Hand-over after the visit. The customer is a service company that rebuilds worn shafts, rolls and press tools on its clients' sites, and builds its own field equipment. It wants a mobile laser cladding robot cell: a robot arm on a wheeled trolley, with cladding head, powder supply and controls aboard. It will take 60 a year for its depots. The 6 kW laser and its chiller travel separately.

**Work.** With the nozzle pointing down, it must clad 1.0 m ahead of the trolley's front, on the centre line, from 0.5 to 1.2 m above the floor. Spot 2 to 4.5 mm. Two powders, each up to 120 g/min of steel, for an hour without refilling. Powder vessels are proved at 4 bar.

**Moving it.** Stowed, it passes a 1.1 m doorway. The trolley without the arm is at most 1.6 m long, and everything together at most 600 kg. People push it, with up to 400 N on a handhold. Clients won't let us drill their floors, yet it must not creep or tip at work.

**Given interfaces.**
- Fibre: 600 µm core, NA 0.12, QBH plug, 23 mm armour, never bent under 200 mm radius.
- Tool mount: ISO 9409-1-50-4-M6, 12 kg with the head.
- Powder hose 6 × 4 mm, argon, cooling water at 4 bar.
- Supply 400 V three-phase, 3 kW at most without laser and chiller.

**Site and service.** Metal powder and fume everywhere. Stop functions to EN 60204-1. Their fitters must be able to buy motors, reducers and bearings from catalogues, and change optics protection on site.

**Cost.** Works cost under €48,000, without laser and chiller.

**Our means.** A general machine shop with sheet-metal, welding, turning, milling, gear and grinding departments, plus regular suppliers for castings of every kind, forgings, mouldings, extrusions, heat treatment, coating and electronics.

---

**What the arm does to the trolley**

The arm must carry 12 kg about a metre ahead of a trolley that fits a doorway. The hard load is therefore the arm's reaction, more than its weight. With the arm stretched out I estimate 61 kg beyond the shoulder, centred 0.86 m out: 61 × 9.81 × 0.86 = 515 N m. Slewing adds a yaw moment, and stopping adds more of both.

On braked casters alone the support is narrow. The swivels are 624 mm apart and a wheel can trail 45 mm inward, which leaves 0.27 m each side. Ballast is one answer. Two swinging outriggers are the other: their feet stand 1.84 m apart, and the tipping line moves to about 0.59 m from the arm's axis. From the centre of mass, which I estimate 0.2 m behind the arm, that line is still 0.5 m away, 1.9 times the 0.27 m. Ballast giving the same moment would bring the total to over 0.9 t, against a limit of 600 kg. Outriggers it is. The 39 kg robot controller sits on the floor plate, where its mass helps.

**Outriggers that fold and clamp**

Each beam is S355 tube, 82.55 × 57.15 × 4.76, with a jack 623 mm from its pin. I allow 2000 N on a jack. At the pivot hole the beam sees about 110 MPa even if the welded boss carried nothing. The ears are 100.7 mm apart between centres, so each takes 2000 × 623 / 100.7 = 12.4 kN.

A plain pin would let the beam swing. An index pin would rattle, so the pivot pin is the clamp. Its M20 nut at 130 N m gives 130 / (0.17 × 0.020) = 38 kN, or 171 MPa in the 16.8 mm relief, and about 210 MPa with the twist of tightening. Quenched and tempered 42CrMo4 yields at 650 MPa or more, three times that. Friction on the boss then holds about 180 N m at any angle. I estimate 690 N m of yaw resistance for the pair, still to be tested, against the 430 N m that the first axis gives.

**Reaching the work**

A short arm on a slide would need a rail that overhangs the trolley and folds away for the doorway. A longer arm needs neither. Upper arm 640, forearm 700 and elbow offset 195 make 1367 mm from shoulder to wrist centre. The shoulder is 1231 mm above the floor.

At the lowest work height the wrist is 0.42 m below it: √(1.367² − 0.42²) = 1.30 m. Adding the shoulder and head offsets and taking off the trolley's front gives 1.23 m ahead.

**Six drives from the catalogue**

Rated torques at 78 % efficiency:

| Axis | Motor × ratio | Gives | Gravity asks |
|---|---|---|---|
| J1 | 4.8 × 114.75 | 430 N m | none |
| J2 | 8 × 121 | 755 | 515 |
| J3 | 3.2 × 108 | 270 | about 190 |
| J4, J5 | 0.85 × 70 | 46 | 18 |
| J6 | 0.6 × 50 | 23 | small |

The reducers' own output bearings carry the links. J2 and J3 are compact cycloidal units. J1, J4 and J5 are hollow, because the cables run through them; J6 is a hollow unit too. A motor on J1's centre line would block its 60 mm passage. It therefore lies in the base and drives through a 20:85 spur pair.

**Castings at 60 a year**

The cost aim settles this. Pressure dies for links this size can't be paid back on 60 sets a year. Welded links would need stress relief, and would still need the same machining. Sand castings need only patterns and cores, and allow hollow shapes.

Base and turret are iron: stiff, and their weight sits near J1's axis. Upper arm, elbow and forearm are A356, because their weight loads J2. Each casting has draft, and mostly 3 mm left on the faces that are machined. The wrist's arm, its cover and the J6 housing are milled from 6061.

**A trolley that keeps powder out**

The frame is 50.8 mm square tube on a 9.53 mm floor, with 1.9 mm skins, 3 mm under the feeders, cut, bent and welded on. Welded on, the skins also brace the frame, which bolted panels in clearance holes would do less. The arm stands on a 19 mm plate screwed through the deck into two bars.

Both fans blow in through filters, and air leaves through mats behind the louvres. Sponge tape fills the 3 mm door gaps. The skins' welds are only stitched, so seam sealant closes the gaps between the stitches, under the paint. Each push handle has a 6.35 mm plate behind the skin. A 400 N push, 45.5 mm out, puts about 760 N in each M8 screw.

**Metering two powders**

A screw feeder pulses with each flight. A grooved disc meters by volume: 2π × 42 × 6.4 × 2.1 = 3.5 cm³ a turn. At 10 rpm and 4.5 g/cm³ loose, that is 160 g/min.

The acrylic hopper shows the level. It holds 2.1 l in the tube alone, which lasts 80 minutes at 120 g/min. At 4 bar its wall sees 0.4 × 95.2 / 6.4 = 6 MPa, and six rods take the end load.

**Changing the spot without moving the powder**

Lifting the head would widen the spot, but it would also move the powder's crossing point off the work. Instead the collimator slides. Lenses of 100 and 250 mm image the 0.6 mm core at 1.5 mm. Moving the collimator 6 mm down shifts the focus about 33 mm and opens the spot to 5.1 mm.

The nozzle is two copper cones on a water-cooled copper body. Both unscrew. The cover glass sits in a drawer held by two screws, with unlike corners so that it goes in one way only.

**Fibre, cables and hoses**

The fibre's 23 mm armour is too thick for the wrist's 18 mm passages, so the fibre crosses a saddle on a mast above the elbow and bends there on about 214 mm. The arm's harness rises through J1, loops round shoulder and elbow, and enters the elbow at a plug. A 33.9 mm pipe through J4 takes the user's hoses and keeps powder away from the wrist's leads.

The head's four powder inlet tubes have no stay, and I estimate that about 33 N on a fitting bends one for good. The moving arm may well pull a hose that hard, so two split clamps on the head's upper block take the pull first. Each grips two hoses in 5.7 mm bores, 30 mm long, and a slack bow of hose is left below it. I estimate 100 N of grip on each hose.

**Stopping without tipping**

Cutting power at once would drop all the brakes on a moving arm. The stop is therefore category 1: the arm ramps to rest within 1 s, and contactors and brakes follow at 1.5 s. The controller also limits J1 to its rated torque and J2 to 800 N m.

If the mains fail, there is no ramp. The controller therefore holds J1, J2 and J3 to 5 degrees a second each, which still gives 0.087 × 1.3 = 0.11 m/s at the stretched wrist. I estimate 200 kg m² for the stretched arm with all three turning: ½ × 200 × 0.087² = 0.8 J. Lifting 500 kg by 1 mm takes 5 J, and against 690 N m of yaw resistance 0.8 J turns the trolley by less than 0.1 degree. The stretched arm also drops until the brakes bite, which I put at 0.05 s. With about 60 kg m² on J2, gravity adds up to 515 / 60 × 0.05 = 0.43 rad/s: ½ × 60 × (0.087 + 0.43)² = 8 J, enough to lift 500 kg by 1.6 mm.

**Building and servicing it**

Weld the body, seal its seams and coat it, then add casters, outriggers, feeders and controls. Build the arm from the base outward: reducer, motor, next link, with most covers last. The head is stacked in clean air and hung on its bracket. The J2, J3 and J4 motors each sit behind their own cover, with a keyed plug; J1's comes away with its gear case.

**Check against the brief**

- Reach: met, 1.23 m at the lowest height, which is the worst.
- Payload 12 kg: met on gravity torque at every axis; the head is estimated at 8 kg.
- Spot: met by calculation, 1.5 to 5.1 mm.
- Powder rate and hour's supply: met by calculation, 160 g/min and 80 minutes.
- Proof at 4 bar, and water at 4 bar: to be tested.
- Doorway: met in width for the trolley, 944 mm over the stowed beams. The arm parks facing forward, with the fibre unplugged, the upper arm leaning 30 degrees ahead and the forearm hanging straight down. That makes 1231 + 640 × cos 30° + 86 = 1871 mm in height, and the mast reaches 0.8 m ahead of the front. The pose is still to be tested.
- Length: met, 1376 mm with the caster pedals swung out.
- Mass: about 500 kg estimated, to be weighed.
- Handhold: 760 N a screw is low for M8, whose proof load is 21 kN in class 8.8; the plastic handle and the skin are to be tested at 400 N.
- Supply: met on ratings, 2 kVA for the controller and 480 W at 24 V, together about 2.5 of the 3 kW.
- Tool mount and hose size: met, four M6 on a 50 mm circle with a 31.5 mm pilot, and push-in fittings for 6 mm hose.
- Argon: it has its own connector, a regulator from 10 to 1.5 bar for the feeders and a 30 l/min flow controller for the shield gas; the flows are to be tested.
- Fibre plug and NA 0.12: met, with a QBH socket and a beam of at most 2 × (106 × 0.12 + 0.3) = 26 mm in the collimator's 30 mm bore.
- Fibre radius: met on the saddle, 214 mm; from there to the head it is to be tested.
- Undrilled floor: met. Creep and tipping: to be tested. I estimate a restoring-to-tipping ratio of 2.5 at cladding speed.
- Powder and fume sealing: to be tested, above all at the skins' seams, which rely on the sealant between the stitches.
- Stop functions: category 1 designed in, to be validated.
- Catalogue units: motors, reducers and bearings are all bought; the motors' and reducers' mounting sizes are to be confirmed with suppliers. J1's spur pair is ours.
- Optics protection on site: met, by the drawer.
- Cost: not costed, so €48,000 isn't shown. Sand castings, welded sheet and catalogue drives serve it, but a parts list priced from suppliers' quotes is needed before release.

Weak spots:
- If the mains fail, the brakes close at once, and on a moving, stretched arm they could lift a wheel or turn the trolley. The speed cap on J1, J2 and J3 should keep the trolley from turning, but the arm also drops before the brakes bite, and that could still lift a wheel a little. J2 therefore needs a quicker brake, or a buffered supply that holds the arm until the brake bites; neither is in the model yet. The controller must not be released until a test with the mains cut shows that the brakes neither lift a wheel nor turn the trolley.
- The head's four powder inlet tubes rely on the hose clamps, whose grip is only estimated. A pull on each hose must show that it holds well over the 33 N that bends a tube.

design.py (build123d, millimetres) builds the pieces and their assembly, and ends with product, the parts list, where each made piece names the folder of its shop programs. Its other words: bodies: what moves as one, the first standing still; joins: how the copies of a body hold; joints: a tree, each at 0 in the pose drawn; stops: copies that meet at the end of a range; couples: gears, screws, belts and cables; cables: drawn only; order: each copy with the way it comes from, and how far; show: about six seconds of the product at work; yearly: how many are made in a year; spec: the ratings, loads, sizes and flows of such a product; drives: what moves each axis; tools: tool points with their payload. Part 1 of 7:

FILE: design.py
"""Mobile laser cladding cell: a trolley with outriggers, a six-axis hollow-wrist arm, a coaxial head and two disc feeders."""
import math
from bisect import bisect
from dataclasses import dataclass, replace
from functools import cache
from itertools import accumulate

from build123d import *


# ---------------------------------------------------------------- standards
PITCH = {3: 0.5, 4: 0.7, 5: 0.8, 6: 1, 8: 1.25, 10: 1.5, 12: 1.75, 16: 2, 20: 2.5, 24: 3}  # ISO 261, coarse
TAP_DRILL = {3: 2.5, 4: 3.3, 5: 4.2, 6: 5, 8: 6.8, 10: 8.5, 12: 10.2, 16: 14, 24: 21}
CLEARANCE = {3: 3.4, 4: 4.5, 5: 5.5, 6: 6.6, 8: 9, 10: 11, 12: 13.5, 16: 17.5}  # ISO 273, medium
COUNTERBORE = {3: 6.5, 4: 8, 5: 10, 6: 11, 8: 15, 10: 18, 12: 20, 16: 26}
CAP_HEAD = {3: (5.5, 2.5), 4: (7, 3), 5: (8.5, 4), 6: (10, 5), 8: (13, 6), 10: (16, 8), 12: (18, 10), 16: (24, 14)}  # ISO 4762: head, key
BUTTON_HEAD = {4: (7.6, 2.2, 2.5), 5: (9.5, 2.75, 3), 6: (10.5, 3.3, 4), 10: (17.5, 5.5, 6)}  # ISO 7380: head, height, key
SUNK_HEAD = 23  # the countersink for ISO 10642 M10
WASHERS = {8: (16, 8.4, 1.6), 12: (24, 13, 2.5), 20: (37, 21, 3)}  # ISO 7089: outside, bore, thickness
DOWEL_LENGTH = {4: 10, 5: 12, 6: 16, 8: 20, 10: 24}  # ISO 2338
CLINCH = {3: (4.2, 6.3, 1.5), 4: (5.4, 7.9, 2)}  # self-clinching nuts: hole, body, height
BEARINGS = {6005: (25, 32, 47, 12), 6805: (25, 28.8, 37, 7), 6906: (30, 35, 47, 9)}  # bore, inner ring, outside, width
FIT, WIDE_FIT = 0.04, 0.12  # come off every pilot and spigot; the second where the seat is over 100 across
PIN_TIGHT = 0.01  # a diamond pin's shank is ground to p6, and lies so much over its reamed hole
LEAD_IN = EDGE_BREAK = 0.5
DRAFT = 1.5
STOCK = 3  # left on cast faces that are machined
PRINT = 25  # how far a core reaches into the sand

# ---------------------------------------------------------------- axes and pose
SHOULDER_OUT, SHOULDER_UP = 75, 450
UPPER_ARM = 640
ELBOW_UP = 195
FOREARM = 700
FLANGE_OUT = 75
BEAM_OUT, TIP_DOWN = 152, 310  # the nozzle's tip from the wrist centre
J1_POSE, J2_POSE, FOREARM_PITCH = -13.5, -4, 28

# ---------------------------------------------------------------- base (x forward, y to the arm's left)
FOOT, FOOT_THICK, FOOT_BOLTS = 343, 25, 300
BASE_HALF, BASE_WALL = 142, 11
BASE_EAVES, BASE_ROOF, COLLAR_TOP, COLLAR_D = 205, 250, 265, 216
BASE_SIDE, BASE_FRONT = -125, 138  # machined faces
FRONT_COVER_OUT, FRONT_COVER_HALF, FRONT_COVER_Z = 192, 114, (36, 202)
BATTERY_AT, BATTERY_FACE = (-45, 121), 137
GEAR_AT = (35, 200)  # the hypoid pinion's axis
MODULE, BACKLASH, PINION_TEETH, GEAR_TEETH, PINION_ANGLE = 2, 0.08, 20, 85, -68
GEAR_CENTRES = MODULE * (PINION_TEETH + GEAR_TEETH) / 2
PINION_AT = (GEAR_AT[0] + GEAR_CENTRES * math.cos(math.radians(PINION_ANGLE)), GEAR_AT[1] + GEAR_CENTRES * math.sin(math.radians(PINION_ANGLE)))
GEAR_CASE_R, GEAR_TIP_R, GEAR_CASE_TOP = 122, 44, 312
GEAR_FLOOR, GEAR_RIM, GEAR_NOSE = -141, -172, -237
GEAR_Y, GEAR_WIDTH = -146, 20
OUTER_BEARING_Y = -192
GEAR_SEAL, MOTOR_RING = (40, 28, 7), (84, 2)  # DIN 3760, and an O-ring under the motor

# ---------------------------------------------------------------- turret and upper arm
SKIRT_D, SKIRT_Z = 200, (298, 331)
TURRET_WALL = (-90, -58)
J2_SEAT, J2_HUB_FACE, J2_HUB_D = -72, -119, 166
J2_COVER_END, COVER_WALL = 118, 4.5
TURRET_OUTLINE = [(134, 398, 58), (134, 487, 60), (0, 497, 51), (-44, 474, 30), (-44, 430, 30), (10, 385, 45)]  # x, z, radius
TURRET_FACE = [(98, 427, 72), (98, 473, 72), (20, 490, 54), (-22, 470, 24), (-24, 420, 24), (5, 368, 26)]
TURRET_WEB = [(150, 335, 15), (150, 410, 18), (-28, 420, 18), (-70, 335, 15)]  # it carries the wall down into the skirt
PEDESTAL, PEDESTAL_PLAY = (72, 66, 364), 2  # half width, reach under the J2 motor, top
HAUNCH_X, HAUNCH_Z, HAUNCH_Y = (58, 155), (350, 380), (-20, 50)  # it braces the wall's front half from the pedestal, inside the cover
J2_STOP_R, J2_STOP_ANGLES, J2_STOP_D, J2_STOP_FACE = 110, (-61, 214), 32, -108
ARM_STOP, ARM_STOP_FACE = (-26, 107, 15), -98  # it meets the turret's pads 4 degrees past each end of J2's range
J2_COVER_HOLE, COVER_DRAFT = (20, 450), 1.1
J2_COVER_CREASE, J2_COVER_SLOPE = 497, 30  # over this height the cover's end leans in
ARM_PARTING, ARM_WALL = -139, 8
J3_HUB_FACE, J3_HUB_D = -95, 128
UPPER_ARM_ROWS = [  # along the arm; rear and front; outer and inner side
    (-84, -82, 80, -182, -123), (10, -86, 80, -185, -123), (100, -108, 44, -194, -126), (200, -128, 6, -203, -128),
    (350, -134, -13, -206, -123), (500, -116, 4, -193, -111), (580, -92, 38, -180, -103), (635, -67, 62, -170, -100), (704, -63, 62, -166, -100)]
CORE_HOLES, CORE_HOLE_D = [(-48, 169), (-64, 329), (-57, 489)], 50
FIXTURE_HOLES = [(-48, 158), (-57, 475)]  # the mill holds the arm by these
CLAMP_PADS = [(-82, 209, -205), (-74, 515, -196)]  # x, z, face
ARM_FIXINGS = [(-68, 203), (-68, 246), (-58, 392), (-58, 435)]  # M6, for the user's hoses
ARM_BOSS_D, ARM_BOSS_FACE = 18, -110  # under the lower three; the forearm swings past them
ARM_LUG = (6, 543, 10)  # it ends level with the J3 hub's face
HUB_CAPS = {"J2": (0, -182, 110), "J3": (UPPER_ARM, -168, 78)}  # z, seat, diameter
CAP_THICK = 3.04
HARNESS_D, CLAMP_HIGH, SQUEEZE = 19, 14, 0.6  # a clamp's bore is that much under its cable
BRACKET_AT, BRACKET_LEVEL, BRACKET_OUT = (0, 358), 339, -168

# ---------------------------------------------------------------- elbow (origin on J3)
ELBOW_WEB, ELBOW_HUB_R, J3_SEAT = (-70, -34), 86, -52
J3_MOTOR_AT, J3_COVER_END, J3_COVER_HALF = (-8, -16), 130, 56
BARREL_X, BARREL_R, MAST_PAD = (112, 235), 96, 290
ELBOW_SIDE, J4_COVER_END = 102, 180
J4_MOTOR_AT, J4_MOTOR_SEAT = (180, 157), 70
HARNESS_IN = (196, 72)
ELBOW_FIXINGS, ELBOW_BOSS = [(123, 45), (139, 62)], (14, 3)  # M6, for the user's hoses
MAST_X, MAST_TUBE, MAST_TOP = 150, 25.4, 682
MAST_FOOT = (70, 58, 6.35)
SADDLE_R, SADDLE_ANGLE, SADDLE_WIDE, SADDLE_HIGH = 200, 42, 30, 24  # the moving fibre lies over it, and bends on 200 or more
SADDLE_TIES = (-14, 0, 14)  # the angles of the holes in its cheeks

# ---------------------------------------------------------------- forearm and wrist (origin on the J4 axis, over J3)
FOREARM_X, FOREARM_ROOT_D = (252, 560), 114
FOREARM_SEAM, FOREARM_OUTER, FOREARM_INNER = -78, -107, -30
SIDE_COVER_X, SCOOP_X = (298, 548), (420, 545)
J5_MOTOR_Y = -70
# The through-way for the user's hoses is a pipe that turns with the forearm: it is bonded into a bulkhead there, and runs in a seal in the rear plate.
# The wrist's leads lie outside it, shut off from the powder
BULKHEAD_X, PIPE_D, PIPE_BORE, PIPE_SEAT, PIPE_SEAL = (350, 360), 38.1, 33.9, 37, (57.15, 38.1, 7.94)
REAR_BOSS = 11
FOREARM_FIXINGS = [(536, -30), (536, 30)]  # M6, for the user's hoses
WRIST_SIDES, WRIST_R, WRIST_NECK = (-92, -56), 49, 43
WRIST_FLANGE, WRIST_COVER_THICK = 14, 8
J6_BARREL_D, J6_BARREL_X, J6_BORE, J6_EAR, J6_EAR_R = 100, (10, 50), 70, (-48, -22), 34
J6_SHAFT_D, J6_SHAFT_BORE = 25, 18

# ---------------------------------------------------------------- head (heights over the nozzle's tip)
NOZZLE_D, NOZZLE_TIP, NOZZLE_BORE, NOZZLE_SEAM, NOZZLE_TOP = 58, 13, 10, 48, 63
NECK_D, NECK_TOP = 45, 95
LOWER_BARREL_D, LOWER_BARREL_TOP = 68, 140
WINDOW_BLOCK, WINDOW_TOP = 84, 178
CENTRING_PLATE, PLATE_TOP = 88, 205
FOCUS_D, FOCUS_TOP = 80, 245
MAIN_BLOCK, MAIN_TOP, SPACER_D, SPACER_TOP = 92, 340, 70, 360
COOLER_D, COOLER_THICK, COOLER_Z, COOLER_RING = 60, 16, 292, (36, 2)
UPPER_BLOCK, UPPER_TOP = 86, 428
SOCKET_D, SOCKET_FOOT, SOCKET_TOP = 54, 452, 535
BEAM_BORE, LENS = 44, (50, 8)
OPTIC_THREAD = (30, 1.5)
INLET_D, INLET_WALL, INLET_Z, INLET_R, INLET_RISE, INLET_ANGLE, INLET_BEND = 6.35, 1.5, 55, 50, 84, 34, 13
SLEEVE_D, SLEEVE_BORE, SLEEVE_Z = 11.112, 6.4, (-12, 52)  # 7/16 inch bar
FIBRE_D, FIBRE_BEND = 23, 210

# ---------------------------------------------------------------- feeders (heights over the step)
FEEDER_AT, HOPPER_OFFSET = (172, 533), 42
BOWL_D, BOWL_FLOOR, BOWL_TOP, FEEDER_COVER_TOP = 204, 15, 36, 50
DISC_D, DISC_Z, GROOVE = 120, (19, 31), (6.4, 2.1)  # 3.5 cm3 a turn, or 160 g of steel powder a minute at 10 rpm
FUNNEL_D, RING_D, FUNNEL_TOP = 100, 132, 118
HOPPER_D, HOPPER_WALL, TOP_RING_Z, LID_TOP = 101.6, 3.2, (408, 440), 470
ROD_D, ROD_CIRCLE, ROD_COUNT = 9.525, 116, 6
LID_THREAD = (100, 2)

# ---------------------------------------------------------------- cart
HALF_WIDTH, FRONT, REAR = 375, -300, 985
BOTTOM, DECK, STEP, ROOF = 205, 762, 1012, 1320
SKIN, STEP_SHEET, DOOR_SHEET, FLOOR_THICK = 1.9, 3.04, 1.52, 9.53
NOSE_R, ROOF_R, SILL, STEP_CHAMFER = 45, 50, 30, 35
STEP_FOOT, STEP_FRONT, CABINET = 315, 388, 650
CONSOLE_FOOT, CONSOLE_ANGLE = 1125, 56
TUBE, TUBE_WALL, BAR = 50.8, 3, (76.2, 31.75)
POSTS_Y, CROSS_BARS_Y = (-236, 645), 110
PLATE, PLATE_R, PLATE_THICK = 390, 6, 19.05
SIDE_OPENING, HATCH_OPENING, REAR_OPENING = (-210, 622, 238, 742), (402, 622, 766, 966), (-357, 357, 248, 1105)
DOOR_GAP, DOOR_DEEP, PIVOT, PIVOT_HOLE = 3, 20, (14, 11), 6.5
LOUVRE, LOUVRE_COLUMNS, LOUVRE_ROWS, LOUVRE_PITCH = (62, 12, 5), (-225, -125, 125, 225), 12, 20
LATCH, LATCH_IN = (32, 112), 60
FAN_AT, FAN, FAN_HOLES = (815, 813), 125, 105
HANDLE_AT, HANDLE_SPAN, HANDLE_OUT = (820, 1075), 180, 55
HANDLE_PLATE = (80, 230, 6.35)  # spreads a push over the skin
METER_AT, BEACON_AT, BEACON_D = (325, 1222), (263, 739), 72
HOODS_Y, HOOD_Z = (690, 768, 846, 924), 315
PORT_AT, PORT = (-230, 132), (185, 128)  # across, and up the slope
CONSOLE_PLATE, CONSOLE_R, CONSOLE_UP = (504, 196), 14, 116
SCREEN_AT, SCREEN = (-107, 0), (214, 158)
SWITCHES, STOP_AT = [(58, 42), (127, 42), (58, -36), (127, -36), (196, -36)], (198, 42)
CASTER_X, CASTERS_Y, CASTER_TRAIL, WHEEL_D, WHEEL_WIDE = 312, (-212, 885), 45, 150, 46
CASTER_PAD = (116, 100, 15.88)
PIN_AT, PIN_D, OUTRIGGER_ANGLE = (442, -270), 22, 40
BEAM, BEAM_WALL, BEAM_Z, BEAM_TAIL, BEAM_REACH, BEAM_NOSE = (57.15, 82.55), 4.76, 326, 26, 623, 42
EAR_THICK, EAR_R, EAR_WEB = 12, 28, 16
JACK_D, JACK_SHANK, JACK_TOP, JACK_FOOT, JACK_NUT, LOCK_NUT = 24, 25.4, 462, (125, 28), (42, 35), (36, 12)


# ================================================================ modelling helpers
AXES = {"x": Plane.YZ, "y": Plane.XZ, "z": Plane.XY}
CUT = Mode.SUBTRACT
UNDERSIDE = Rot(180, 0, 0)


def across(axis, h, centre=(0, 0)):
    """The plane across an axis at h. Its two coordinates are the other two, in the order x, y, z."""
    plane = AXES[axis].offset(-h if axis == "y" else h)
    return Plane(plane.from_local_coords(centre), plane.x_dir, plane.z_dir)


def facing(way, h, centre=(0, 0)):
    """A place on that plane whose z looks along way: "+x", "-y" and so on."""
    plane = across(way[1], h, centre)
    return Plane(plane.origin, plane.x_dir, Vector(*[float(way[0] + "1") * (a == way[1]) for a in "xyz"])).location


def polar(r, angle, centre=(0, 0)):
    return centre[0] + r * math.cos(math.radians(angle)), centre[1] + r * math.sin(math.radians(angle))


def circle_of(d, count, start=0, centre=(0, 0)):
    return [polar(d / 2, start + 360 * i / count, centre) for i in range(count)]


def corners(length, width, centre=(0, 0)):
    return [(centre[0] + i * length / 2, centre[1] + j * width / 2) for i, j in ((1, -1), (1, 1), (-1, 1), (-1, -1))]


def panel(u0, u1, v0, v1, r):
    """The four corner circles of a rounded rectangle."""
    return [(u1 - r, v0 + r, r), (u1 - r, v1 - r, r), (u0 + r, v1 - r, r), (u0 + r, v0 + r, r)]


def inset(circles, by):
    return [(u, v, r - by) for u, v, r in circles]


def belt(circles):
    """The outline of a belt laid round circles (u, v, radius), given anticlockwise."""
    if len(circles) == 1:
        return Wire.make_circle(circles[0][2], Plane((*circles[0][:2], 0)))
    pairs = list(zip(circles, circles[1:] + circles[:1]))
    normals = [math.degrees(math.atan2(b[1] - a[1], b[0] - a[0]) - math.acos((a[2] - b[2]) / math.dist(a[:2], b[:2]))) for a, b in pairs]
    edges = []
    for i, (a, b) in enumerate(pairs):
        start, sweep = normals[i - 1], (normals[i] - normals[i - 1]) % 360
        edges.append(Edge.make_three_point_arc(*[polar(a[2], start + sweep * f, a) for f in (0, 0.5, 1)]))
        edges.append(Edge.make_line(polar(a[2], normals[i], a), polar(b[2], normals[i], b)))
    return Wire(edges)


def rounded_edges(points, closed=True):
    """Lines and arcs through corners (u, v) or (u, v, radius)."""
    spots, pieces = [Vector(*p[:2]) for p in points], []
    for i, p in enumerate(points):
        if len(p) < 3 or not p[2]:
            pieces.append([spots[i]])
            continue
        back, on = (spots[i - 1] - spots[i]).normalized(), (spots[(i + 1) % len(spots)] - spots[i]).normalized()
        half = math.radians(back.get_angle(on)) / 2
        pieces.append([spots[i] + back * (p[2] / math.tan(half)), spots[i] + (back + on).normalized() * (p[2] / math.sin(half) - p[2]), spots[i] + on * (p[2] / math.tan(half))])
    edges = [Edge.make_three_point_arc(*p) for p in pieces if len(p) == 3]
    return edges + [Edge.make_line(a[-1], b[0]) for a, b in zip(pieces, pieces[1:] + pieces[:closed]) if (a[-1] - b[0]).length > 1e-6]


def outline(points):
    return Wire(rounded_edges(points))


def bent(points, thick):
    """The section of a bent sheet: one face runs through corners (u, v, radius), and the metal lies to its left (right, if thick is negative)."""
    ways = [(Vector(*b[:2]) - Vector(*a[:2])).normalized() for a, b in zip(points, points[1:])]
    other = []
    for p, a, b in zip(points, ways[:1] + ways, ways + ways[-1:]):
        spot = Vector(*p[:2]) + Vector(-a.Y - b.Y, a.X + b.X) * (thick / (1 + a.dot(b)))
        other.append((spot.X, spot.Y, p[2] - math.copysign(1, a.cross(b).Z) * thick) if len(p) > 2 else (spot.X, spot.Y))
    return outline(points + other[::-1])


def prism(axis, wire, a, b):
    return Solid.extrude(across(axis, a) * Face(wire), across(axis, b).origin - across(axis, a).origin)


def lofted(axis, sections):
    """A solid through sections (height, circles), with straight flanks."""
    return Solid.make_loft([across(axis, h) * belt(circles) for h, circles in sections], ruled=True)


def drafted(axis, circles, a, b, edge=0, draft=DRAFT):
    """A cast shape that has its full outline at a and narrows toward b, where its edge may be rounded."""
    solid = lofted(axis, [(a, circles), (b, inset(circles, abs(b - a) * math.tan(math.radians(draft))))])
    return solid.fillet(edge, [e for e in solid.edges() if all(abs(tuple(e @ t)["xyz".index(axis)] - b) < 1e-4 for t in (0, 0.5, 1))]) if edge else solid


def parted(axis, circles, parting, a, b, edge=0):
    """A cast shape that narrows both ways from the parting."""
    return drafted(axis, circles, parting, a, edge) + drafted(axis, circles, parting, b, edge)


def brick(x0, x1, y0, y1, z0, z1):
    return Solid.make_box(abs(x1 - x0), abs(y1 - y0), abs(z1 - z0), Plane((min(x0, x1), min(y0, y1), min(z0, z1))))


def relief(points, shift):
    """What is cut from a casting that is parted on z = 0: an outline in plan that moves by shift for its draft."""
    return Solid.make_loft([outline(points).moved(Pos(shift[0] * abs(k), shift[1] * abs(k), 70 * k)) for k in (-1, 0, 1)], ruled=True)


def rod(axis, centre, d, a, b):
    return prism(axis, belt([(*centre, d / 2)]), a, b)


def spun(profile, edge=0, axis="z", centre=(0, 0)):
    """A body of revolution from corners (diameter, height); edge chamfers its square outside corners."""
    spots, path = [Vector(d / 2, h) for d, h in profile], []
    turn = sum(a.cross(b).Z for a, b in zip(spots, spots[1:] + spots[:1]))
    for i, p in enumerate(spots):
        back, on = spots[i - 1] - p, spots[(i + 1) % len(spots)] - p
        square = edge and p.X > 0 and abs(back.dot(on)) < 1e-6 and on.cross(back).Z * turn > 0 and min(back.length, on.length) > 2.2 * edge
        path += [p + back.normalized() * edge, p + on.normalized() * edge] if square else [p]
    return Solid.revolve(Face(Wire.make_polygon([(p.X, 0, p.Y) for p in path])), 360, Axis.Z).moved(facing("+" + axis, 0, centre))


def sleeve(outer, inner, a, b, edge=0):
    return spun([(inner, a), (outer, a), (outer, b), (inner, b)], edge)


def pilot(d):
    """The size of what goes into a seat."""
    return d - (WIDE_FIT if d > 100 else FIT)


def seat(place, d, depth):
    """Bores a seat with a lead-in, down from a place."""
    add(spun([(0, 6), (d + 2 * LEAD_IN, 6), (d + 2 * LEAD_IN, 0), (d, -LEAD_IN), (d, -depth), (0, -depth)]).moved(place), mode=CUT)


def drill(places, d, depth, point=False):
    """Drills down from each place; a blind hole ends in the drill's point."""
    tool = spun([(0, 0), (d, 0), (d, -depth), (0, -depth - point * 0.3 * d)])
    add([tool.moved(p) for p in places], mode=CUT)


def tap(places, d, depth, through=False):
    """Threads are drawn at their major diameter; a blind one has its tap drill's hole under it."""
    core, deep = TAP_DRILL[d], depth + 2.5 * PITCH[d]
    tool = sleeve(d, 0, -depth, 0) if through else spun([(0, 0), (d, 0), (d, -depth), (core, -depth), (core, -deep), (0, -deep - 0.3 * core)])
    add([tool.moved(p) for p in places], mode=CUT)


def spots(way, h, points):
    return tuple(facing(way, h, p) for p in points)


@dataclass(frozen=True)
class Bolts:
    """A screwed joint. Each place lies on the tapped face and looks toward the head; grip is the length that is clamped."""
    places: tuple
    d: int
    grip: float
    length: int
    kind: str = "ISO4762"
    washer: bool = False

    @property
    def under_head(self):
        return self.grip + (WASHERS[self.d][2] if self.washer else 0)

    @property
    def depth(self):
        return math.ceil(self.length - self.under_head + 2 * PITCH[self.d])

    def at(self, where):
        return replace(self, places=tuple(where * p for p in self.places))

    def clear(self, sink=0):
        """Clearance holes through the grip, and counterbores that rise by sink over it."""
        hole, wide = CLEARANCE[self.d], WASHERS[self.d][0] + 1 if self.washer else COUNTERBORE[self.d]
        top = [(wide, self.grip), (wide, self.grip + sink), (0, self.grip + sink)] if sink else [(0, self.grip)]
        add([spun([(0, 0), (hole, 0), (hole, self.grip), *top]).moved(p) for p in self.places], mode=CUT)

    def tap(self, through=0):
        tap(self.places, self.d, through or self.depth, bool(through))

    def clinch(self, sheet):
        """Holes for self-clinching nuts, in a sheet too thin for a thread."""
        drill(self.places, CLINCH[self.d][0], sheet)

    def threads(self, depth=0):
        return [thread(p, self.d, depth or self.depth) for p in self.places]

    def screws(self, *frames):
        return [frame * p * Pos(0, 0, self.under_head) * make_screw(self.kind, self.d, self.length) for frame in frames for p in self.places]

    def washers(self, frame):
        return [frame * p * Pos(0, 0, self.grip) * make_ring(*WASHERS[self.d]) for p in self.places]


@dataclass(frozen=True)
class Dowels:
    """A dowelled joint. Each place lies on the face that the pins are pressed into, to half their length, and looks toward the other piece."""
    places: tuple
    d: int

    @property
    def length(self):
        return DOWEL_LENGTH[self.d]

    def at(self, where):
        return replace(self, places=tuple(where * p for p in self.places))

    def seats(self):
        drill(self.places, self.d, self.length / 2 + 1, True)

    def sockets(self, through=0):
        drill([p * UNDERSIDE for p in self.places], self.d, through or self.length / 2 + 1, not through)

    def round_pin(self, frame):
        return frame * self.places[0] * Pos(0, 0, -self.length / 2) * make_dowel(self.d, self.length)


def plug_port(place, depth=12, sunk=8):
    """A spot face with an M8 thread for a screw plug; a longer way goes on at the tap drill's size."""
    add(sleeve(15, 0, 0, sunk).moved(place), mode=CUT)
    tap([place], 8, 12, True)
    drill([place], TAP_DRILL[8], depth)


def open_slot(at, width, start):
    """A slot with a round end, which runs out at start along the first coordinate."""
    return [(start - width, at[1], width / 2), (*at, width / 2)]


def ring_groove(ring, place):
    """Cuts the groove of an O-ring (bore, cord) down from a face: it is squeezed by a fifth."""
    bore, cord = ring
    add(sleeve(bore + 2 * cord + 2, bore, -0.8 * cord, 0).moved(place), mode=CUT)


def in_groove(ring, place):
    return place * Pos(0, 0, -0.4 * ring[1]) * make_o_ring(*ring)


def thread(place, d, depth, male=False, pitch=0):
    return {"male": male, "d": d, "pitch": pitch or PITCH[d], "from": xyz(place), "to": xyz(place, 0, 0, -depth)}


def xyz(place, x=0, y=0, z=0):
    return [round(v, 3) + 0.0 for v in (place * Pos(x, y, z)).position]


def heading(place, x, y, z):
    return [round(v, 5) + 0.0 for v in (place * Pos(x, y, z)).position - place.position]


def hexagon(flats):
    return Wire.make_polygon(circle_of(flats / math.cos(math.pi / 6), 6))


def keyed(d, key_width, key_top, a, b):
    """A shaft with its key, or a bore with its keyway (DIN 6885), on +x."""
    return sleeve(d, 0, a, b) + brick(0, key_top, -key_width / 2, key_width / 2, a, b)


def flatted(d, flat, a, b):
    return sleeve(d, 0, a, b) - brick(flat, d, -d, d, a, b)


def oval(z, x0, x1, y0, y1, fullness):
    """A section of the upper arm. Both halves lean in from the parting; 2 is an ellipse, 4 nearly square."""
    x, half, edges = (x0 + x1) / 2, (x1 - x0) / 2, []
    for high, power in zip((y1 - ARM_PARTING, y0 - ARM_PARTING), fullness):
        lean = 2 * math.tan(math.radians(DRAFT)) * abs(high)
        turns = [k * math.pi / 400 for k in range(401)]
        rise = [math.sin(t) ** (2 / power) if 0 < k < 400 else 0 for k, t in enumerate(turns)]
        fine = [Vector(x + (half - lean * r) * math.copysign(abs(math.cos(t)) ** (2 / power), math.cos(t)), ARM_PARTING + high * r, z) for t, r in zip(turns, rise)]
        run = [0, *accumulate((b - a).length for a, b in zip(fine, fine[1:]))]
        marks = [(bisect(run, s := run[-1] * k / 12) - 1, s) for k in range(1, 12)]
        points = [fine[0], *(fine[i] + (fine[i + 1] - fine[i]) * ((s - run[i]) / (run[i + 1] - run[i])) for i, s in marks), fine[-1]]
        ways = [Vector(-lean, way * high, 0).normalized() * (run[-1] / 12) for way in (1, -1)]
        edges.append(Edge.make_spline(points, ways, parameters=list(range(13)), scale=False))
    return Wire(edges)


def faired(rows, count):
    """Rows at even steps, on curves that pass through the given ones and never overshoot them."""
    steps = [math.hypot(b[0] - a[0], max(abs(v - u) for u, v in zip(a[1:], b[1:]))) for a, b in zip(rows, rows[1:])]
    rates = [[(v - u) / h for u, v in zip(a, b)] for a, b, h in zip(rows, rows[1:], steps)]
    slopes = [rates[0], *([2 * p * q / (p + q) if p * q > 0 else 0 for p, q in zip(a, b)] for a, b in zip(rates, rates[1:])), rates[-1]]
    starts, out = [0, *accumulate(steps)], []
    for i in range(count):
        s = i * starts[-1] / (count - 1)
        k = min(bisect(starts, s) - 1, len(steps) - 1)
        t, h = (s - starts[k]) / steps[k], steps[k]
        out.append([(1 + 2 * t) * (1 - t) ** 2 * a + t * (1 - t) ** 2 * h * p + t * t * (3 - 2 * t) * b + t * t * (t - 1) * h * q for a, b, p, q in zip(rows[k], rows[k + 1], slopes[k], slopes[k + 1])])
    return out


def gear_outline(teeth, pressure=20):
    """Involute teeth of MODULE, the first of them on +x."""
    pitch = MODULE * teeth / 2
    base, root, tip = pitch * math.cos(math.radians(pressure)), pitch - 1.25 * MODULE, pitch + MODULE
    involute = lambda r: math.tan(a := math.acos(min(base / r, 1))) - a
    half = lambda r: math.degrees((math.pi * MODULE - BACKLASH) / 4 / pitch + involute(pitch) - involute(r))
    radii, edges = [root, (root + pitch) / 2, pitch, (pitch + tip) / 2, tip], []
    for i in range(teeth):
        a, b = 360 * i / teeth, 360 * (i + 1) / teeth
        edges += [Edge.make_spline([polar(r, a + side * half(r)) for r in radii]) for side in (-1, 1)]
        edges += [Edge.make_line(polar(tip, a - half(tip)), polar(tip, a + half(tip))), Edge.make_line(polar(root, a + half(root)), polar(root, b - half(root)))]
    return Wire(edges)


# ================================================================ standard parts
@cache
def make_screw(kind, d, length):
    tip = [(0, -length), (d - 0.8, -length), (d, 0.4 - length), (d, 0)]
    with BuildPart() as screw:
        if kind == "ISO4762":
            (head, key), high = CAP_HEAD[d], d
            add(spun([*tip, (head, 0), (head, 0.9 * d), (head - 0.2 * d, d), (0, d)]))
        elif kind == "ISO10642":
            high, key = 0, 0.6 * d
            add(spun([*tip[:-1], (d, -0.62 * d), (2.24 * d, 0), (0, 0)]))
        else:
            head, high, key = BUTTON_HEAD[d]
            add(spun([*tip, (head, 0), (head, 0.15 * high), (0.9 * head, 0.4 * high), (0.4 * head + 0.8, high), (0, high)]))
        add(prism("z", hexagon(key), 0.45 * high or -0.44 * d, high), mode=CUT)
    return screw.part


@cache
def make_bearing_ring(number, inner):
    bore, ring, outside, width = BEARINGS[number]
    with BuildPart() as part:
        add(sleeve(ring, bore, 0, width) if inner else sleeve(outside, ring + 0.2, 0, width, 0.3))
    return part.part


@cache
def make_key(width, high, length):  # DIN 6885 A, lying along z
    with BuildPart() as key:
        add(prism("x", belt([(0, width / 2, width / 2), (0, length - width / 2, width / 2)]), 0, high))
    return key.part


@cache
def make_o_ring(bore, cord):
    with BuildPart() as ring:
        Torus((bore + cord) / 2, cord / 2)
    return ring.part


@cache
def make_nut(d, flats, high):
    with BuildPart() as nut:
        add(prism("z", hexagon(flats), 0, high))
        add(spun([(d, 0), (flats, 0), (1.16 * flats, 0.05 * flats), (1.16 * flats, high - 0.05 * flats), (flats, high), (d, high)]), mode=Mode.INTERSECT)
    return nut.part


@cache
def make_clinch_nut(d):
    hole, body, high = CLINCH[d]
    with BuildPart() as nut:
        add(spun([(d, -0.9), (hole, -0.9), (hole, 0), (body, 0), (body, high), (d, high)]))
    return nut.part


@cache
def make_ring(outer, inner, high):
    """A washer, a circlip or a shaft seal."""
    with BuildPart() as ring:
        add(sleeve(outer, inner, 0, high))
    return ring.part


@cache
def make_dowel(d, length):
    with BuildPart() as pin:
        add(sleeve(d, 0, 0, length, d / 10))
    return pin.part


@cache
def make_diamond_pin(d, pressed, proud):
    """A round shank under z = 0, and a head that is relieved toward x, so that it bears only on two narrow lands."""
    land, waist, shank = d / 5, 0.7 * d, d + PIN_TIGHT
    with BuildPart() as pin:
        with BuildSketch():
            Polygon(*[p for s in (1, -1) for p in ((s * land / 2, -s * d / 2), (s * waist / 2, 0), (s * land / 2, s * d / 2))], align=None)
        extrude(amount=proud)
        add(sleeve(d - FIT, 0, -proud, proud, d / 10), mode=Mode.INTERSECT)
        add(spun([(0, -pressed), (0.8 * d, -pressed), (shank, d / 10 - pressed), (shank, 0), (0, 0)]))
    return pin.part


@cache
def make_plug(vent=False):
    with BuildPart() as plug:
        add(spun([(0, -8), (7, -8), (8, -7.5), (8, 0), (13, 0), (13, 3), (12, 3.5), (0, 3.5)]))
        add(prism("z", hexagon(5), -1, 3.5), mode=CUT)
        if vent:
            add(sleeve(2, 0, -8, 0), mode=CUT)
    return plug.part


# ================================================================ motors and reducers, bought
@dataclass(frozen=True)
class Motor:
    """An AC servo with brake and absolute encoder. Its flange lies on z = 0 and its shaft points up."""
    square: int
    length: int
    flange: int
    pilot: int
    circle: int
    screw: int
    screw_length: int
    shaft: int
    shaft_length: int
    key: int
    torque: float  # N m, rated
    side: int = 1  # along x, where the leads are plugged in
    shoulder: int = 0  # its diameter, on a shaft that carries a pinion

    def mouth(self, end):
        """One of the two keyed sockets beside the encoder; it looks along y."""
        return facing("+y" if end > 0 else "-y", end * 0.15 * self.square, (self.side * 0.41 * self.square, -0.925 * self.length))

    def bolts(self, place):
        return Bolts(spots("-z", 0, circle_of(self.circle, 4, 45)), self.screw, self.flange, self.screw_length).at(place)

    def socket(self, a, b):
        """The bore that takes its shaft."""
        return keyed(self.shaft, self.key, self.shaft / 2 + 0.47 * self.key, a, b)

    def body(self, less=0):
        half = self.square / 2 - less
        cut = (self.circle / 2 - COUNTERBORE[self.screw] / 2 - less) * math.sqrt(2) - half
        return outline([p for s in (1, -1) for p in ((s * half, -s * cut), (s * half, s * cut), (s * cut, s * half), (-s * cut, s * half))])


J2_SERVO = Motor(130, 160, 12, 110, 145, 8, 25, 22, 36, 6, 8, -1)  # 2.5 kW
J1_SERVO = Motor(100, 150, 11, 80, 115, 8, 25, 19, 40, 6, 4.8, -1, 25)  # 1.5 kW
J3_SERVO = Motor(80, 152, 9, 70, 90, 6, 20, 19, 40, 6, 3.2)  # 1 kW
WRIST_SERVO = Motor(55, 100, 7, 40, 63, 4, 14, 11, 40, 4, 0.85)  # 400 W
J6_TORQUE, EFFICIENCY = 0.6, 0.78
PILOT_HIGH = 3
# The pinion slips on its keyed shaft by hand. A screw in the shaft's centre hole (DIN 332 D) draws it against the shoulder
SHOULDER_HIGH, PINION_PROUD, END_WASHER = 5, 2, (28, 6.6, 4)
PINION_SCREW = Bolts((facing("+z", J1_SERVO.shaft_length),), 6, PINION_PROUD + END_WASHER[2], 16)


@cache
def make_motor_stator(m):
    rear = -0.66 * m.length
    with BuildPart() as stator:
        add(prism("z", belt(panel(-m.square / 2, m.square / 2, -m.square / 2, m.square / 2, m.screw)), -m.flange, 0))
        add(prism("z", m.body(), rear, -m.flange))
        add(sleeve(m.pilot - FIT, 0, 0, PILOT_HIGH, 0.3))
        add([sleeve(m.shaft + 0.1, 0, rear, PILOT_HIGH), sleeve(m.square / 2 + 1, 0, rear + 7, -m.flange - 3)], mode=CUT)
        if m.shoulder:
            add(sleeve(m.shoulder + 0.1, 0, -m.flange - 4, PILOT_HIGH), mode=CUT)
        m.bolts(Location()).clear()
    return stator.part


@cache
def make_motor_brake(m):
    with BuildPart() as brake:
        add(prism("z", m.body(1), -0.85 * m.length, -0.66 * m.length))
        add(sleeve(m.shaft + 0.1, 0, -m.length, 0), mode=CUT)
    return brake.part


@cache
def make_motor_encoder(m):
    with BuildPart() as encoder:
        add(sleeve(0.7 * m.square, 0, -m.length, -0.85 * m.length, 3))
        add(brick(m.side * 0.3 * m.square, m.side * 0.49 * m.square, -0.15 * m.square, 0.15 * m.square, -0.98 * m.length, -0.87 * m.length))
        add([sleeve(m.shaft + 1, 0, -0.93 * m.length, 0), *[flatted(0.13 * m.square, 0.05 * m.square, -2, 0).moved(m.mouth(end)) for end in (-1, 1)]], mode=CUT)
    return encoder.part


@cache
def make_motor_rotor(m):
    with BuildPart() as rotor:
        add(sleeve(m.shaft - 0.02, 0, -0.9 * m.length, m.shaft_length, 0.4))
        add(sleeve(m.square / 2, 0, 7.1 - 0.66 * m.length, -m.flange - 3.1))
        add(brick(0, m.shaft / 2 + 0.42 * m.key, 0.01 - m.key / 2, m.key / 2 - 0.01, m.shaft_length - 20, m.shaft_length - 2))
        if m.shoulder:
            add(sleeve(m.shoulder, 0, -m.flange - 4, SHOULDER_HIGH))
            PINION_SCREW.tap()
    return rotor.part


@dataclass(frozen=True)
class Reducer:
    """A reducer with its own output bearing and seals. Its case seats on z = 0 and its output looks up. Pairs are diameter and length."""
    ratio: int
    body: tuple  # below the seat
    flange: tuple
    nose: tuple  # to this height
    output: tuple  # to this height
    hub: tuple  # the output inside the case, down to this height
    hollow: int
    case_screws: tuple  # circle, count, size, grip, length
    link_screws: tuple
    link_pins: tuple  # circle, count, size
    zero: int  # the angle at which a notch in the case faces a dimple in the link when the axis is at its zero
    from_behind: bool = False  # the link's screws pass through the output
    washers: bool = False  # under their heads, on cast aluminium
    start: float = 0  # the angle of the first of them
    ring: tuple = ()  # an O-ring in the flange's face, where grease stands behind the case

    @property
    def case_bolts(self):
        circle, count, d, grip, length = self.case_screws
        return Bolts(spots("+z", 0, circle_of(circle, count, 180 / count)), d, grip, length)

    @property
    def link_bolts(self):
        circle, count, d, grip, length = self.link_screws
        return Bolts(spots("-z" if self.from_behind else "+z", self.output[1], circle_of(circle, count, self.start)), d, grip, length, washer=self.washers)

    @property
    def case_dowels(self):
        circle, _, d, *_ = self.case_screws
        return Dowels(spots("+z", 0, circle_of(circle, 1)), d)

    @property
    def link_dowels(self):
        circle, count, d = self.link_pins
        return Dowels(spots("+z", self.output[1], circle_of(circle, count, self.start + 180 / self.link_screws[1])), d)

    def link_seat(self, place, rim, through=0):
        """Cuts the recess that centres the next link on the output, the holes that clock it, and the zero mark on its rim."""
        seat(place * facing("-z", self.output[1] - PILOT_HIGH), self.output[0], PILOT_HIGH)
        self.link_dowels.at(place).sockets(through)
        drill([place * Rot(0, 0, self.zero) * facing("+x", rim / 2 + 3, (0, self.output[1] + 2))], 3, 4.5, True)


# The room between motor and reducer at J2 and J3 is full of grease. An O-ring shuts each of its two faces, and the J3 motor's screws have thread sealant.
# Fresh grease goes in at the lower port with the upper plug out, where air and old grease leave, so that no pressure reaches the motor's seal
GREASE_RING, J3_MOTOR_RING = (116, 2), (73, 1.5)
J1_REDUCER = Reducer(27, (180, 95), (214, 20), (214, 20), (178, 36), (150, -48.8), 60, (197, 8, 8, 11, 25), (92, 6, 12, 17, 35), (130, 1, 10), 90)  # hypoid
J2_REDUCER = Reducer(121, (110, 5), (182, 14), (158, 45), (132, 50), (132, 6), 0, (170, 12, 6, 14, 25), (78, 8, 12, 17, 40), (104, 2, 10), 0, washers=True, ring=GREASE_RING)  # cycloidal
J3_REDUCER = Reducer(108, (112, 4), (152, 12), (126, 41), (100, 46), (100, 4), 0, (139, 8, 6, 12, 25), (52, 8, 8, 14, 30), (84, 2, 8), 0, washers=True, ring=GREASE_RING)  # cycloidal
J4_REDUCER = Reducer(70, (124, 95), (152, 13), (152, 13), (100, 20), (84, -95), 57, (138, 8, 5, 7, 16), (70, 6, 5, 25, 35), (86, 1, 5), 90, True)  # hypoid
J5_REDUCER = Reducer(70, (72, 31), (94, 7), (94, 7), (46, 11), (46, -31), 18, (84, 6, 4, 2.8, 10), (35, 8, 4, 17, 25), (35, 2, 4), 180, True, start=22.5)  # right-angle
J6_REDUCER = Reducer(50, (70, 4), (100, 11), (100, 11), (76, 15), (76, 4.2), 18, (88, 6, 4, 6.5, 16), (66, 6, 4, 5.5, 12), (66, 1, 4), 0)  # strain wave
# Where each reducer seats, in the frames of the link that holds its case and of the link that it turns
J1_PLACE = facing("+z", COLLAR_TOP)
J2_PLACE, J2_ON_ARM = facing("-y", J2_SEAT, (SHOULDER_OUT, SHOULDER_UP)), facing("-y", J2_SEAT)
J3_PLACE, J3_ON_ARM = facing("-y", J3_SEAT), facing("-y", J3_SEAT, (0, UPPER_ARM))
J4_PLACE, J4_ON_FOREARM = facing("+x", BARREL_X[1], (0, ELBOW_UP)), facing("+x", BARREL_X[1])
J5_PLACE, J5_ON_BARREL = facing("+y", WRIST_SIDES[1], (FOREARM, 0)), facing("+y", WRIST_SIDES[1])
J6_PLACE = facing("+x", J6_BARREL_X[1])
# Where each motor seats
J1_MOTOR = facing("-y", BASE_SIDE, PINION_AT)
J2_MOTOR = facing("-y", TURRET_WALL[1], (SHOULDER_OUT, SHOULDER_UP))
J3_MOTOR = facing("-y", ELBOW_WEB[1], J3_MOTOR_AT)
J4_MOTOR = facing("-y", J4_MOTOR_SEAT, J4_MOTOR_AT)
J5_MOTOR = facing("+x", FOREARM_X[1], (J5_MOTOR_Y, 0))
J1_SHAFT = facing("+y", 0, GEAR_AT)
# Each input gear: the axis that it turns on, its diameter, and from where to where it lies along that axis
INPUTS = {
    J1_REDUCER: (J1_PLACE.inverse() * J1_SHAFT, 32, -72, -42),
    J2_REDUCER: (J2_PLACE.inverse() * J2_MOTOR, 36, 15, 37),
    J3_REDUCER: (J3_PLACE.inverse() * J3_MOTOR, 32, 19, 41),
    J4_REDUCER: (J4_PLACE.inverse() * J4_MOTOR, 17, 29, 40),
    J5_REDUCER: (J5_PLACE.inverse() * J5_MOTOR, 17, 106, 116),
    J6_REDUCER: (Location(), 40, -3.5, 4),
}


def input_room(r):
    place, d, a, b = INPUTS[r]
    return (sleeve(d + 0.2, 0, a - 0.1, b + 0.1) + sleeve(d - 1, 0, a - 40, a)).moved(place)


@cache
def make_reducer_case(r):
    (body, deep), (flange, thick), (nose, high), (hub, low) = r.body, r.flange, r.nose, r.hub
    with BuildPart() as case:
        add([sleeve(pilot(body), 0, -deep, 0) + sleeve(flange, 0, 0, thick, 0.8) + sleeve(nose, 0, 1, high, 0.8)])
        add([sleeve(hub + 0.1, 0, low - 0.1, high), input_room(r)], mode=CUT)
        if r.hollow:
            add(sleeve(r.hollow, 0, -deep, 0), mode=CUT)
        if r.ring:
            ring_groove(r.ring, UNDERSIDE)
        r.case_bolts.clear(thick - r.case_bolts.grip)
        r.case_dowels.sockets(thick)
        add(brick(nose / 2 - 1, nose / 2 + 1, -0.5, 0.5, high - 5, high).rotate(Axis.Z, r.zero), mode=CUT)
    return case.part


@cache
def make_reducer_output(r):
    (face, top), (hub, low), high = r.output, r.hub, r.nose[1] + 0.1
    with BuildPart() as output:
        add(sleeve(hub - FIT, r.hollow, low, high) + spun([(r.hollow, high), (pilot(face), high), (pilot(face), top - LEAD_IN), (pilot(face) - 1, top), (r.hollow, top)]))
        if r in (J2_REDUCER, J3_REDUCER):  # the input gear reaches into it
            place, d, _, b = INPUTS[r]
            add(sleeve(d + 0.2 + 2 * math.hypot(*xyz(place)[:2]), 0, low, xyz(place, z=b)[2] + 0.1), mode=CUT)
        if r.from_behind:
            r.link_bolts.clear(top - low)
        else:
            r.link_bolts.tap()
        r.link_dowels.seats()
    return output.part


@cache
def make_reducer_input(r):
    """Built on the axis that it turns on."""
    _, d, a, b = INPUTS[r]
    sockets = {J1_REDUCER: keyed(20, 6, 12.8, a, b), J2_REDUCER: J2_SERVO.socket(a, b), J3_REDUCER: J3_SERVO.socket(a, b), J6_REDUCER: flatted(22, 10.2, a, b)}
    with BuildPart() as gear:
        add(sleeve(d, 0, a, b, LEAD_IN))
        add(sockets.get(r) or WRIST_SERVO.socket(a, b), mode=CUT)
    return gear.part


# ================================================================ base and J1
GEAR_OUTLINE = [(*GEAR_AT, GEAR_CASE_R), (*PINION_AT, GEAR_TIP_R)]
GEAR_ROOM, GEAR_CROWN = [(*GEAR_AT, 100), (*PINION_AT, 27)], [(*GEAR_AT, 63), (*polar(72, PINION_ANGLE, GEAR_AT), 16)]
FRONT_OUTLINE = panel(-FRONT_COVER_HALF, FRONT_COVER_HALF, *FRONT_COVER_Z, 14)
FOOT_SCREWS = Bolts(spots("+z", 0, corners(FOOT_BOLTS, FOOT_BOLTS)), 16, 23, 40)
FOOT_DOWELS = [(-60, -152), (156, 90)]
GEAR_CASE_SCREWS = Bolts(spots("-y", BASE_SIDE, [polar(78, a, GEAR_AT) for a in (-15, 25, 170, 198, 225)]), 8, 7, 20)
GEAR_COVER_SCREWS = Bolts(spots("-y", GEAR_RIM, [polar(111, a, GEAR_AT) for a in (-20, 45, 135, 180, 230)] + [polar(35, PINION_ANGLE, PINION_AT)]), 5, 8, 16)
GEAR_DOWELS = spots("-y", GEAR_RIM, [polar(111, a, GEAR_AT) for a in (15, 205)])
CASE_DOWELS = Dowels(spots("+y", BASE_SIDE, [polar(78, a, GEAR_AT) for a in (0, 184)]), 8)  # they set the gear shaft in line with the reducer
# The gears run in 0.25 l of ISO VG 150 oil, which the pinion throws round the case. It is filled at the breather and drained at the lower plug
OIL_PORTS = spots("-y", GEAR_RIM - 19.5, [polar(93, 90, GEAR_AT), polar(20, -90, PINION_AT)])
BASE_PORT = facing("-y", BASE_SIDE, (-116, 48))
FOOT_RELIEF = panel(-55, 55, 150, 200, 10)
FRONT_COVER_SCREWS = Bolts(spots("+x", BASE_FRONT, corners(200, 138, (0, sum(FRONT_COVER_Z) / 2))), 5, 25, 35)
BATTERY_SCREWS = Bolts(spots("+y", BATTERY_FACE, corners(60, 60, BATTERY_AT)), 4, 5, 12)


def base_plan(less=0):
    half = BASE_HALF
    return inset([(half - 18, -113, 18), (half - 30, half - 30, 30), (30 - half, half - 30, 30), (18 - half, -113, 18)], less)


def base_roof(less=0):
    return inset([(88, -106, 22), (50, 50, 60), (-50, 50, 60), (-88, -106, 22)], less)


@cache
def base_blank():
    with BuildPart() as blank:
        add(drafted("z", panel(-FOOT / 2, FOOT / 2, -FOOT / 2, FOOT / 2, 20), -STOCK, FOOT_THICK))
        add(lofted("z", [(FOOT_THICK, base_plan()), (BASE_EAVES, base_plan(2.6)), (BASE_ROOF, base_roof(0.5))]))
        add(drafted("z", [(0, 0, COLLAR_D / 2 + 1.5)], BASE_EAVES, COLLAR_TOP + STOCK))
        add(drafted("z", panel(80, BASE_FRONT - 2, -50, 50, 8), BASE_EAVES - 5, BASE_ROOF - 4, 4))  # boss for an optional J1 stop
    return blank.part

@cache
def base_core():
    land = J1_REDUCER.body[0] - 2 * STOCK
    with BuildPart() as core:
        add(lofted("z", [(-STOCK - 30, base_plan(BASE_WALL + 4)), (BASE_EAVES - 8, base_plan(BASE_WALL + 4)), (BASE_ROOF - 16, base_roof(BASE_WALL + 4))]))
        add(rod("z", (0, 0), land, BASE_EAVES, COLLAR_TOP + 30))
        add(prism("y", belt(panel(*[c + s * 54 for c in PINION_AT for s in (-1, 1)], 8)), -140, 35))  # the motor passes here
        add(prism("x", belt(panel(-85, 85, 62, 178, 12)), 110, BASE_HALF + 8))  # its plugs are reached here
    return core.part


@cache
def make_base():
    with BuildPart() as base:
        add(base_blank())
        add(base_core(), mode=CUT)
        add([brick(-200, 200, -200, 200, -10, 0), brick(-200, 200, -200, 200, COLLAR_TOP, 300)], mode=CUT)
        for face in (brick(-200, 200, -200, BASE_SIDE, 28, 300), brick(BASE_FRONT, 200, -200, 200, 28, 300)):
            add(face, mode=CUT)
        add(prism("y", belt(panel(*[c + s * 42 for c in BATTERY_AT for s in (-1, 1)], 10)), BATTERY_FACE, 160), mode=CUT)
        add([prism("z", belt(FOOT_RELIEF), 0, 3).rotate(Axis.Z, a) for a in range(0, 360, 90)], mode=CUT)  # a land behind them shuts the deck's hole off from the powder
        seat(J1_PLACE, J1_REDUCER.body[0], 60)
        seat(facing("-y", BASE_SIDE, GEAR_AT), GEAR_SEAL[0], GEAR_SEAL[2])
        add([rod("y", GEAR_AT, 32, BASE_SIDE, -100), rod("y", BATTERY_AT, 50, 115, BATTERY_FACE)], mode=CUT)
        FOOT_SCREWS.clear(3)
        drill(spots("+z", FOOT_THICK, FOOT_DOWELS), 8, FOOT_THICK)
        J1_REDUCER.case_bolts.at(J1_PLACE).tap()
        J1_REDUCER.case_dowels.at(J1_PLACE).seats()
        GEAR_CASE_SCREWS.tap()
        CASE_DOWELS.sockets(20)
        plug_port(BASE_PORT)
        FRONT_COVER_SCREWS.tap(14)
        BATTERY_SCREWS.tap(14)
    return base.part


def gear_case_top(y, way):
    """What the turret's sweep takes off the top of the gear case and its cover."""
    return prism("x", outline([(y - 20 * way, GEAR_CASE_TOP + 0.6), (y + 80 * way, GEAR_CASE_TOP - 2.4), (y + 80 * way, 340), (y - 20 * way, 340)]), -100, 170)


@cache
def gear_case_blank():
    back = BASE_SIDE + STOCK
    with BuildPart() as blank:
        add(drafted("y", inset(GEAR_OUTLINE, -1.3), back, GEAR_RIM - STOCK))
        add(drafted("y", panel(8, BASE_FRONT, 36, 190, 12), back, GEAR_FLOOR + 1, 3))  # shuts the motor's window
        add(gear_case_top(back, -1), mode=CUT)
        add(drafted("y", GEAR_ROOM, GEAR_RIM - STOCK, GEAR_FLOOR, 3), mode=CUT)
    return blank.part


@cache
def make_gear_case():
    _, _, outside, width = BEARINGS[6906]
    with BuildPart() as case:
        add(gear_case_blank())
        add([brick(-200, 200, BASE_SIDE, -100, 0, 400), brick(-200, 200, -200, GEAR_RIM, 0, 400)], mode=CUT)
        add(rod("y", GEAR_AT, 60, GEAR_RIM, INNER_BEARING_Y), mode=CUT)
        seat(facing("-y", INNER_BEARING_Y, GEAR_AT), outside, width)
        seat(facing("+y", BASE_SIDE, PINION_AT), J1_SERVO.pilot, PILOT_HIGH + 1)
        add([rod("y", GEAR_AT, 42, GEAR_FLOOR, BASE_SIDE), rod("y", PINION_AT, 46, GEAR_FLOOR - 4, BASE_SIDE)], mode=CUT)
        J1_SERVO.bolts(J1_MOTOR).tap(BASE_SIDE - GEAR_FLOOR + 1)
        ring_groove(MOTOR_RING, J1_MOTOR * UNDERSIDE)
        GEAR_CASE_SCREWS.clear(12)
        CASE_DOWELS.seats()
        GEAR_COVER_SCREWS.tap()
        drill(GEAR_DOWELS, 6, 10, True)
    return case.part


@cache
def gear_cover_blank():
    back, shoulder = GEAR_RIM + STOCK, GEAR_RIM - 34
    with BuildPart() as blank:
        add(lofted("y", [(back, GEAR_OUTLINE), (GEAR_RIM - 9, inset(GEAR_OUTLINE, 0.5)), (GEAR_RIM - 20, inset(GEAR_OUTLINE, 17)), (shoulder, GEAR_CROWN)]))
        add(spun([(0, shoulder + 1), (122, shoulder + 1), (116, shoulder - 4), (44, GEAR_NOSE + 3), (30, GEAR_NOSE), (0, GEAR_NOSE)], 0, "y", GEAR_AT))
        add(gear_case_top(back, -1), mode=CUT)
    return blank.part


@cache
def gear_cover_core():
    back, roof = GEAR_RIM + STOCK, GEAR_RIM - 25
    with BuildPart() as core:
        add(lofted("y", [(back + PRINT, inset(GEAR_ROOM, 2)), (back, GEAR_ROOM), (GEAR_RIM - 11, inset(GEAR_ROOM, 2)), (roof, inset(GEAR_CROWN, 3))]))
        add(drafted("y", [(*GEAR_AT, 33)], roof - 9, OUTER_BEARING_Y + STOCK, draft=5), mode=CUT)
        add(drafted("y", [(*GEAR_AT, 20.5)], back, GEAR_NOSE + 12, 8, 3))
    return core.part


@cache
def make_gear_cover():
    _, _, outside, width = BEARINGS[6005]
    with BuildPart() as cover:
        add(gear_cover_blank())
        add(gear_cover_core(), mode=CUT)
        add([brick(-200, 200, GEAR_RIM, -100, 0, 400), rod("y", GEAR_AT, 70, OUTER_BEARING_Y, GEAR_RIM)], mode=CUT)
        seat(facing("+y", OUTER_BEARING_Y, GEAR_AT), outside, width + 0.2)
        GEAR_COVER_SCREWS.clear(20)
        for place in OIL_PORTS:
            plug_port(place)
        drill([p * Rot(180, 0, 0) for p in GEAR_DOWELS], 6, 7.5, True)
    return cover.part


@cache
def front_cover_blank():
    return drafted("x", FRONT_OUTLINE, BASE_FRONT - STOCK, FRONT_COVER_OUT, 5)


@cache
def front_cover_core():
    back, walls = BASE_FRONT - STOCK, inset(FRONT_OUTLINE, 6)
    with BuildPart() as core:
        add(drafted("x", walls, back, FRONT_COVER_OUT - 6, 3))
        add([rod("x", (p.position.Y, p.position.Z), 22, back, FRONT_COVER_OUT) for p in FRONT_COVER_SCREWS.places], mode=CUT)
        add(drafted("x", walls, back, back - PRINT, draft=5))
    return core.part


@cache
def make_front_cover():
    with BuildPart() as cover:
        add(front_cover_blank())
        add(front_cover_core(), mode=CUT)
        add(brick(100, BASE_FRONT, -200, 200, 0, 300), mode=CUT)
        FRONT_COVER_SCREWS.clear(35)
    return cover.part


@cache
def make_battery_box():
    with BuildPart() as box:
        add(prism("y", belt(panel(*[c + s * 38 for c in BATTERY_AT for s in (-1, 1)], 8)), BATTERY_FACE, BATTERY_FACE + 5))
        add(spun([(0, 70), (48, 70), (48, BATTERY_FACE + 1), (56, BATTERY_FACE + 1), (56, 160), (30, 160), (30, 170), (0, 170)], 1.5, "y", BATTERY_AT))
        BATTERY_SCREWS.clear()
    return box.part


# The gear shaft and both gears lie along z, which is the base's y
GEAR_KEY, INPUT_KEY = (8, 7, 18), (6, 6, 25)
GEAR_KEY_AT, INPUT_KEY_AT = Pos(10, 0, GEAR_Y - GEAR_WIDTH + 1), Pos(6.5, 0, -69)
